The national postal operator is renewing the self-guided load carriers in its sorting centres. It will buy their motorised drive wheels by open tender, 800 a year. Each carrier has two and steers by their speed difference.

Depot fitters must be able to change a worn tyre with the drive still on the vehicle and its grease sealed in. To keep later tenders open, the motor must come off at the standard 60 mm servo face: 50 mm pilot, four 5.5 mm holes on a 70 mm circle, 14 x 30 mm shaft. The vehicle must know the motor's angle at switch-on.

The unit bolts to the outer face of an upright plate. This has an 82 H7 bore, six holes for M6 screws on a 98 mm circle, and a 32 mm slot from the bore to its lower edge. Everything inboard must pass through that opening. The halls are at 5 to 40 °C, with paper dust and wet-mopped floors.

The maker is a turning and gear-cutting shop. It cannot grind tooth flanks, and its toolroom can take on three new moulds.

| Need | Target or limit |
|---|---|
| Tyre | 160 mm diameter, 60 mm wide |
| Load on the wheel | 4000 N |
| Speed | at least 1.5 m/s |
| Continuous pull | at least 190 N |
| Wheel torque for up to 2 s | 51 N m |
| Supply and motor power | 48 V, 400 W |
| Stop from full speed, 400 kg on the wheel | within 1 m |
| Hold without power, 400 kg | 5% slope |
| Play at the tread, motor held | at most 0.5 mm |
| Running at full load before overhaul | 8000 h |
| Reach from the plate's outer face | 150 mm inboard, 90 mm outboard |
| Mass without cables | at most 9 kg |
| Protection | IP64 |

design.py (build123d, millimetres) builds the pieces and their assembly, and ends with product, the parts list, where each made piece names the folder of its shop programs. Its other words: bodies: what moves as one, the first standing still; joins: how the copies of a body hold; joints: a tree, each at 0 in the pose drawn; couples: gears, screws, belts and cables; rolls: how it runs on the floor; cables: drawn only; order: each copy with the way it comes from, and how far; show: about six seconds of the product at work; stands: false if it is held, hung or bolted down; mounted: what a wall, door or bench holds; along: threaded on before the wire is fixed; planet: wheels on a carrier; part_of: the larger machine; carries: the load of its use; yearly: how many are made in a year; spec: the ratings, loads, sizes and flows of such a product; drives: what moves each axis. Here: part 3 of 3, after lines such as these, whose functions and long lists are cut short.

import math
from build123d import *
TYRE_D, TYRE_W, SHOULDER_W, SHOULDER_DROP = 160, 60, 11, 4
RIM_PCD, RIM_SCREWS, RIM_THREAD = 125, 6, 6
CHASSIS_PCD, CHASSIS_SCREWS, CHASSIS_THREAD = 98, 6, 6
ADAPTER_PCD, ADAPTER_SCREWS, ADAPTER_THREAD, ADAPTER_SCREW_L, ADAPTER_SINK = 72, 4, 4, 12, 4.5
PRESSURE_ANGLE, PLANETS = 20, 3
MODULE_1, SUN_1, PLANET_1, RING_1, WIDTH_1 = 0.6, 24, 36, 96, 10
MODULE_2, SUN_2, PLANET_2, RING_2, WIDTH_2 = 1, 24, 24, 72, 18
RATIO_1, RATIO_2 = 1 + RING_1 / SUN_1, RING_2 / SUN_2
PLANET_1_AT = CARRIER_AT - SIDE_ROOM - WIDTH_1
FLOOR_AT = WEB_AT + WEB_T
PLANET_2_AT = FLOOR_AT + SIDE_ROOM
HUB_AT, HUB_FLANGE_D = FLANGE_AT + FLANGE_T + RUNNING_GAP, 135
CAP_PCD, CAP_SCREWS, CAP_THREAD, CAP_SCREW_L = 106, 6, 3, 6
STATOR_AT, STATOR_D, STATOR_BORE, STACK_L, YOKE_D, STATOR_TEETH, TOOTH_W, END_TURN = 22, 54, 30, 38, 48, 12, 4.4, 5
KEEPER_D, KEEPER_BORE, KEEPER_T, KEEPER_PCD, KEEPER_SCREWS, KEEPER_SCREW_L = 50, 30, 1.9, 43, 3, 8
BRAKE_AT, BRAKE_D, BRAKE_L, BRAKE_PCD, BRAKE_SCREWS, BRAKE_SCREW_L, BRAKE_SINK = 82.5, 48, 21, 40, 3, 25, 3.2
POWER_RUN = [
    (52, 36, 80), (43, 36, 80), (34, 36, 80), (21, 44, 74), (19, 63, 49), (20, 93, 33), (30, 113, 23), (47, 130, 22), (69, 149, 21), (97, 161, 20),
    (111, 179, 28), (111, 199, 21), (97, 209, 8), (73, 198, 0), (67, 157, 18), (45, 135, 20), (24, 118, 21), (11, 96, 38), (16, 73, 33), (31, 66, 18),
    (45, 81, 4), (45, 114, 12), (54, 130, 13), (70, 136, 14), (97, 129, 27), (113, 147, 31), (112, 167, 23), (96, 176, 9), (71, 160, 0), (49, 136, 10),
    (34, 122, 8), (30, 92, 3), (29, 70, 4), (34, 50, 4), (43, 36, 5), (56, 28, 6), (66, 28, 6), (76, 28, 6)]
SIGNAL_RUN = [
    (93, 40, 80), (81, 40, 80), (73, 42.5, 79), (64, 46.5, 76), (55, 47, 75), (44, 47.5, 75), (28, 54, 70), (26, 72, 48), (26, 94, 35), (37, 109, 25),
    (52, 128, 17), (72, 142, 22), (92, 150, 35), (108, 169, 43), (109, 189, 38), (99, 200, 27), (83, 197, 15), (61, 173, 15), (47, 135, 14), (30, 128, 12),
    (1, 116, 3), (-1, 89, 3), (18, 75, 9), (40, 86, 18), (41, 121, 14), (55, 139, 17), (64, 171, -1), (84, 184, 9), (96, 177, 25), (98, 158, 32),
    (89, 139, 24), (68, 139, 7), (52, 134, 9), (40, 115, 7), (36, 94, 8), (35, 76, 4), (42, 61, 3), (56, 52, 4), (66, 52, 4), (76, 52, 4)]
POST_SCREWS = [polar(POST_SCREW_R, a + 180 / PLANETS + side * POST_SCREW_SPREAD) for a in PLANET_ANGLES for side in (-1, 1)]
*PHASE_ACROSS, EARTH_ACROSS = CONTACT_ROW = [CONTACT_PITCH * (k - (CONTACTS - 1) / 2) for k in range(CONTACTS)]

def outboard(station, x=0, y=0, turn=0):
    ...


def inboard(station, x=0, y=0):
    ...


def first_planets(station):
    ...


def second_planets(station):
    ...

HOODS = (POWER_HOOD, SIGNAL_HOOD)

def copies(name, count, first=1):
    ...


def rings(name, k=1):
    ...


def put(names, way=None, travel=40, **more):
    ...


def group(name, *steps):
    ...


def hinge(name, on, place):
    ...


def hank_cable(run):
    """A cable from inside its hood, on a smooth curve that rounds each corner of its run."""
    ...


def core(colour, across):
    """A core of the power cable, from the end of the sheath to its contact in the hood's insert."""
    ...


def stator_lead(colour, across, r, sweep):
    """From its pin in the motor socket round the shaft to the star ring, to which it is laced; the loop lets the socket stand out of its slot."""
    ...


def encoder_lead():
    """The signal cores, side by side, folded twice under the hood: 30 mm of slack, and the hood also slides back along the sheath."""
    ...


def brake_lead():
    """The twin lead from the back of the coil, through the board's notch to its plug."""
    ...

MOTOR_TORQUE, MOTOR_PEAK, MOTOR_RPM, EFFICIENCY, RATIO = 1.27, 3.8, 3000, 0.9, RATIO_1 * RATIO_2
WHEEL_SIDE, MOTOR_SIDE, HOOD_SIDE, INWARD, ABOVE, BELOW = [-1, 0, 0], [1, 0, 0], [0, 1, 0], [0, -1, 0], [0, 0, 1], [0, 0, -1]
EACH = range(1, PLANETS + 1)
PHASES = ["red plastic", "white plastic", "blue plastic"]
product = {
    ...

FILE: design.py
    "joins": [
        ["Tread-1", "Rim-1", "overmould"],
        ["Hub seal-1", "Hub-1", "press"],
        *[[f"Main bearing outer ring-{k}", "Hub-1", "press"] for k in (1, 2)],
        ["Fixed ring-1", "Inner spindle-1", "press"],
        *[[f"Output pin-{k}", "Inner spindle-1", "press"] for k in EACH],
        *[[f"{stage} needle cup-{k}", f"{stage} planet-{k}", "press"] for stage in ("Input", "Output") for k in EACH],
        *[[f"Input pin-{k}", "Carrier-1", "press"] for k in EACH],
        ["Second sun-1", "Carrier-1", "press"],
        ["Sun guide-1", "Inner spindle-1", "press"],
        ["First sun-1", "Input shaft-1", "press"],
        ["Input bearing inner ring-1", "Input shaft-1", "press"],
        ["Input seal-1", "Adapter-1", "press"],
        ["Input shaft-1", "Motor shaft-1", "clamp"],
        ["Rotor-1", "Motor shaft-1", "press"],
        ["Front bearing inner ring-1", "Motor shaft-1", "press"],
        ["Rear bearing inner ring-1", "Motor shaft-1", "press"],
        ["Magnet holder-1", "Motor shaft-1", "glue"],
        ["Encoder magnet-1", "Magnet holder-1", "glue"],
        ["Stator stack-1", "Motor body-1", "press"],  # shrunk in, with the body at 150 C
        ["Encoder socket-1", "Encoder board-1", "solder"],
        ["Brake socket-1", "Encoder board-1", "solder"],
        ["Board plug-1", "Encoder socket-1", "press"],  # held by its latch
        ["Brake plug-1", "Brake socket-1", "press"],  # held by its latch
        ["Hood insert-1", "Power hood-1", "glue"],  # potted between the ribs, so that the hood is the cable's plug
    ],
    "joints": [
        hinge("wheel", "frame", outboard(HUB_AT + TYRE_W / 2)),
        *[hinge(f"output planet {k}", "frame", place) for k, place in zip(EACH, second_planets(PLANET_2_AT + WIDTH_2 / 2))],
        hinge("carrier", "frame", outboard(FLOOR_AT)),
        *[hinge(f"input planet {k}", "carrier", place) for k, place in zip(EACH, first_planets(PLANET_1_AT + WIDTH_1 / 2))],
        hinge("rotor", "frame", inboard(STATOR_AT)),
    ],
    "couples": [
        *[{"follows": f"output planet {k}", "drive": "wheel", "ratio": RING_2 / PLANET_2, "between": [f"Output planet-{k}", "Hub-1"]} for k in EACH],
        {"follows": "carrier", "drive": "output planet 1", "ratio": -PLANET_2 / SUN_2, "between": ["Second sun-1", "Output planet-1"]},
        *[{"follows": f"input planet {k}", "drive": "carrier", "ratio": -RING_1 / PLANET_1, "between": [f"Input planet-{k}", "Fixed ring-1"], "planet": True} for k in EACH],
        {"follows": "rotor", "drive": "carrier", "ratio": RATIO_1, "between": ["First sun-1", "Input planet-1"], "planet": True},
    ],
    "drives": [{"joint": "wheel", "by": ["Stator stack-1", "Rotor-1"], "rated": round(MOTOR_TORQUE * RATIO * EFFICIENCY), "peak": round(MOTOR_PEAK * RATIO * EFFICIENCY),
                "speed": 6 * MOTOR_RPM / RATIO, "brake": True}],
    # Rails, all from the vehicle, which fuses them and clamps both cables to its chassis:
    #   48 V battery -> servo drive, 12 A, 36 A for 3 s -> power plug, ways 1 to 3 -> 1 mm2 cores U, V, W -> hood insert -> motor socket -> stator windings; way 4 earths the housing at the socket's tag
    #   5 V, 0.25 A, the drive's encoder port -> signal plug -> shielded 12-core cable -> board plug -> encoder board, which takes 0.13 A; A, B, index and the absolute angle return as four pairs
    #   24 V, 0.3 A, the drive's brake output with its clamp diode -> signal plug -> a pair of its own in that cable -> board plug -> brake socket on the board -> brake plug -> twin lead -> brake coil
    #   the drive's chassis -> signal plug, way 13 -> that cable's screen, which ends sleeved under the hood; ways 1 to 12 are numbered as on the board plug, and way 14 is empty
    # The vehicle's stop button works in category 1: the drive brakes at peak torque (400 kg from 1.68 m/s in 1.1 s and 0.9 m), and a timed relay then takes the torque off and cuts the brake's supply
    # The brake only holds: 19.5 N m, or 244 N at the tyre, which is more than the rated pull and keeps 400 kg a wheel on a 6 % slope
    "cables": [
        hank_cable(POWER_RUN),
        hank_cable(SIGNAL_RUN),
        *[core(colour, across) for colour, across in zip([*PHASES, "green plastic"], CONTACT_ROW)],
        *[stator_lead(*lead) for lead in zip(PHASES, PHASE_ACROSS, (19, 16.8, 14.6), (180, 220, 260))],
        encoder_lead(),
        brake_lead(),
    ],
    "order": [
        put("Inner spindle-1"),
        put("Fixed ring-1", MOTOR_SIDE),
        put("Sun guide-1", WHEEL_SIDE),
        put(copies("Output pin", PLANETS), WHEEL_SIDE),
        group("hub", put("Hub-1"), put([*rings("Main bearing"), "Main bearing balls-1"], MOTOR_SIDE), put("Hub seal-1", MOTOR_SIDE),
              put([*rings("Main bearing", 2), "Main bearing balls-2"], WHEEL_SIDE)),
        put("@hub", WHEEL_SIDE, 70),
        put("Second sun-1", WHEEL_SIDE, 60),
        put(copies("Output thrust washer", PLANETS), WHEEL_SIDE),
        *[step for k in EACH for step in (
            group(f"output planet {k}", put(f"Output planet-{k}"), put([f"Output needle cup-{k}", f"Output needles-{k}"], WHEEL_SIDE)),
            put(f"@output planet {k}", WHEEL_SIDE))],
        put(copies("Output thrust washer", PLANETS, PLANETS + 1), WHEEL_SIDE),
        group("outer spindle", put("Outer spindle-1"), put("Main shim-1", MOTOR_SIDE)),  # grease holds the shim on the lip
        put("@outer spindle", WHEEL_SIDE),  # the hub still hangs on one bearing, and follows the journal
        put(copies("Post screw", len(POST_SCREWS)), WHEEL_SIDE),
        *[step for k in EACH for step in (
            group(f"input planet {k}", put(f"Input planet-{k}"), put([f"Input needle cup-{k}", f"Input needles-{k}"], WHEEL_SIDE)),
            group(f"input pin {k}", put(f"Input pin-{k}"), put(f"Input thrust washer-{k}", WHEEL_SIDE), put(f"@input planet {k}", WHEEL_SIDE), put(f"Input thrust washer-{k + PLANETS}", WHEEL_SIDE)))],
        group("carrier", put("Carrier-1"), *[put(f"@input pin {k}", MOTOR_SIDE) for k in EACH]),
        put("@carrier", MOTOR_SIDE, 60),  # the second sun is backed through the hole in the outer spindle
        group("input shaft", put("Input shaft-1"), put("First sun-1", WHEEL_SIDE), put("Clamp screw-1", BELOW)),  # pressed over a mandrel; the screw stays loose until the motor is on
        group("adapter", put("Adapter-1"), put(rings("Input bearing"), WHEEL_SIDE), put("Snap ring-1", WHEEL_SIDE),
              put("@input shaft", MOTOR_SIDE, 60),  # a tube backs the bearing's inner ring through the empty seal seat
              put("Input seal-1", WHEEL_SIDE), put("Adapter O-ring-1", WHEEL_SIDE)),
        put("@adapter", MOTOR_SIDE, 50),
        put(copies("Adapter screw", ADAPTER_SCREWS), MOTOR_SIDE),
        group("cap", put("Hub cap-1"), put("Cap O-ring-1", MOTOR_SIDE)),
        put("@cap", WHEEL_SIDE),
        put(copies("Cap screw", CAP_SCREWS), WHEEL_SIDE),
        group("rotor", put("Motor shaft-1"), put("Rotor-1", MOTOR_SIDE, 90), put(rings("Rear bearing"), MOTOR_SIDE), put("Brake key-1", HOOD_SIDE)),
        group("front shield", put("Front shield-1"), put(rings("Front bearing"), MOTOR_SIDE), put("Keeper-1", MOTOR_SIDE), put(copies("Keeper screw", KEEPER_SCREWS), MOTOR_SIDE),
              put("Housing O-ring-1", MOTOR_SIDE), put("@rotor", MOTOR_SIDE, 60), put("Circlip-1", WHEEL_SIDE)),
        group("rear shield", put("Rear shield-1"), put(["Wave washer-1", "Shield O-ring-1"], WHEEL_SIDE), put("Housing O-ring-2", MOTOR_SIDE)),
        group("magnet", put("Magnet holder-1"), put("Encoder magnet-1", MOTOR_SIDE)),
        group("board", put("Encoder board-1"), put("Encoder socket-1", WHEEL_SIDE), put("Brake socket-1", MOTOR_SIDE)),
        group("power hood", put("Power hood-1"), put("Cable sleeve-1", WHEEL_SIDE), put("Cable ferrule-1", INWARD), put("Hood insert-1", INWARD)),  # made up on its cable
        group("signal hood", put("Signal hood-1"), put("Cable sleeve-2", WHEEL_SIDE), put("Cable ferrule-2", INWARD)),  # made up on its cable, with the board plug
        group("motor", put("Motor body-1"), put(["Stator stack-1", "Stator windings-1"], MOTOR_SIDE, 70),
              put(["Motor socket-1", "Earth tag-1"], HOOD_SIDE), put("Earth screw-1", HOOD_SIDE),  # the stator's crimped leads are led out of the open body and latched in the socket first
              put("@front shield", WHEEL_SIDE, 110), put(copies("Shield screw", 4), WHEEL_SIDE),
              put("@rear shield", MOTOR_SIDE), put(copies("Shield screw", 4, 5), MOTOR_SIDE),
              put("Brake hub-1", MOTOR_SIDE), put(["Brake body-1", "Brake disc-1"], MOTOR_SIDE), put(copies("Brake screw", BRAKE_SCREWS), MOTOR_SIDE),
              put("@magnet", MOTOR_SIDE), put(copies("Standoff", BRAKE_SCREWS), MOTOR_SIDE),
              put("@board", MOTOR_SIDE), put(copies("Board screw", BRAKE_SCREWS), MOTOR_SIDE), put("Brake plug-1", ABOVE),
              # With the brake released, a current from U to V locks the rotor on a pole; probes on the board's back then burn the sensor's zero, pulse count and angle output
              put("Rear cover-1", MOTOR_SIDE, 50), put(copies("Cover screw", 4), MOTOR_SIDE, 60),
              put(["Power gasket-1", "Signal gasket-1"], HOOD_SIDE), put("Board plug-1", HOOD_SIDE), put("@power hood", HOOD_SIDE), put("@signal hood", HOOD_SIDE),
              put(copies("Hood screw", 2 * len(HOODS)) + copies("Tail screw", 2), HOOD_SIDE)),
        put("Face O-ring-1", MOTOR_SIDE),
        put("@motor", MOTOR_SIDE),
        put(copies("Motor screw", 4), MOTOR_SIDE, 130),
        put("Access plug-1", BELOW),  # the clamp screw is tightened through this hole first
        group("tyre", put("Rim-1"), put("Tread-1", in_place="poured")),  # moulded onto the primed rim
        put("@tyre", WHEEL_SIDE, 80),
        put(copies("Rim screw", RIM_SCREWS), WHEEL_SIDE, 70),
        put(["Power plug-1", "Signal plug-1"], MOTOR_SIDE),
        put("Hank tie-1", in_place="tied"),
    ],
    "rolls": {"along": [0, -1, 0], "wheels": [["wheel", "Tread-1"]], "driven_by": "wheel"},
    "show": [{"move": {"wheel": 360}, "seconds": 3.5}, {"move": {"wheel": 0}, "seconds": 2.5}],
    "stands": False,
    "mounted": ["Inner spindle-1"],
    "part_of": "automated guided vehicle",
    "carries": [{"on": ["Tread-1"], "newtons": 4000, "way": [0, 0, 1]}],
    "spec": {
        "size": [212, None, TYRE_D],
        "grams": 7500,
        "volts": 48, "watts": 400, "ip": 64,
        "mates": [["Inner spindle-1", f"PCD {CHASSIS_PCD}"]],
        "loads": [{"joint": "wheel", "newton_metres": round(MOTOR_PEAK * RATIO * EFFICIENCY)}],
    },
}
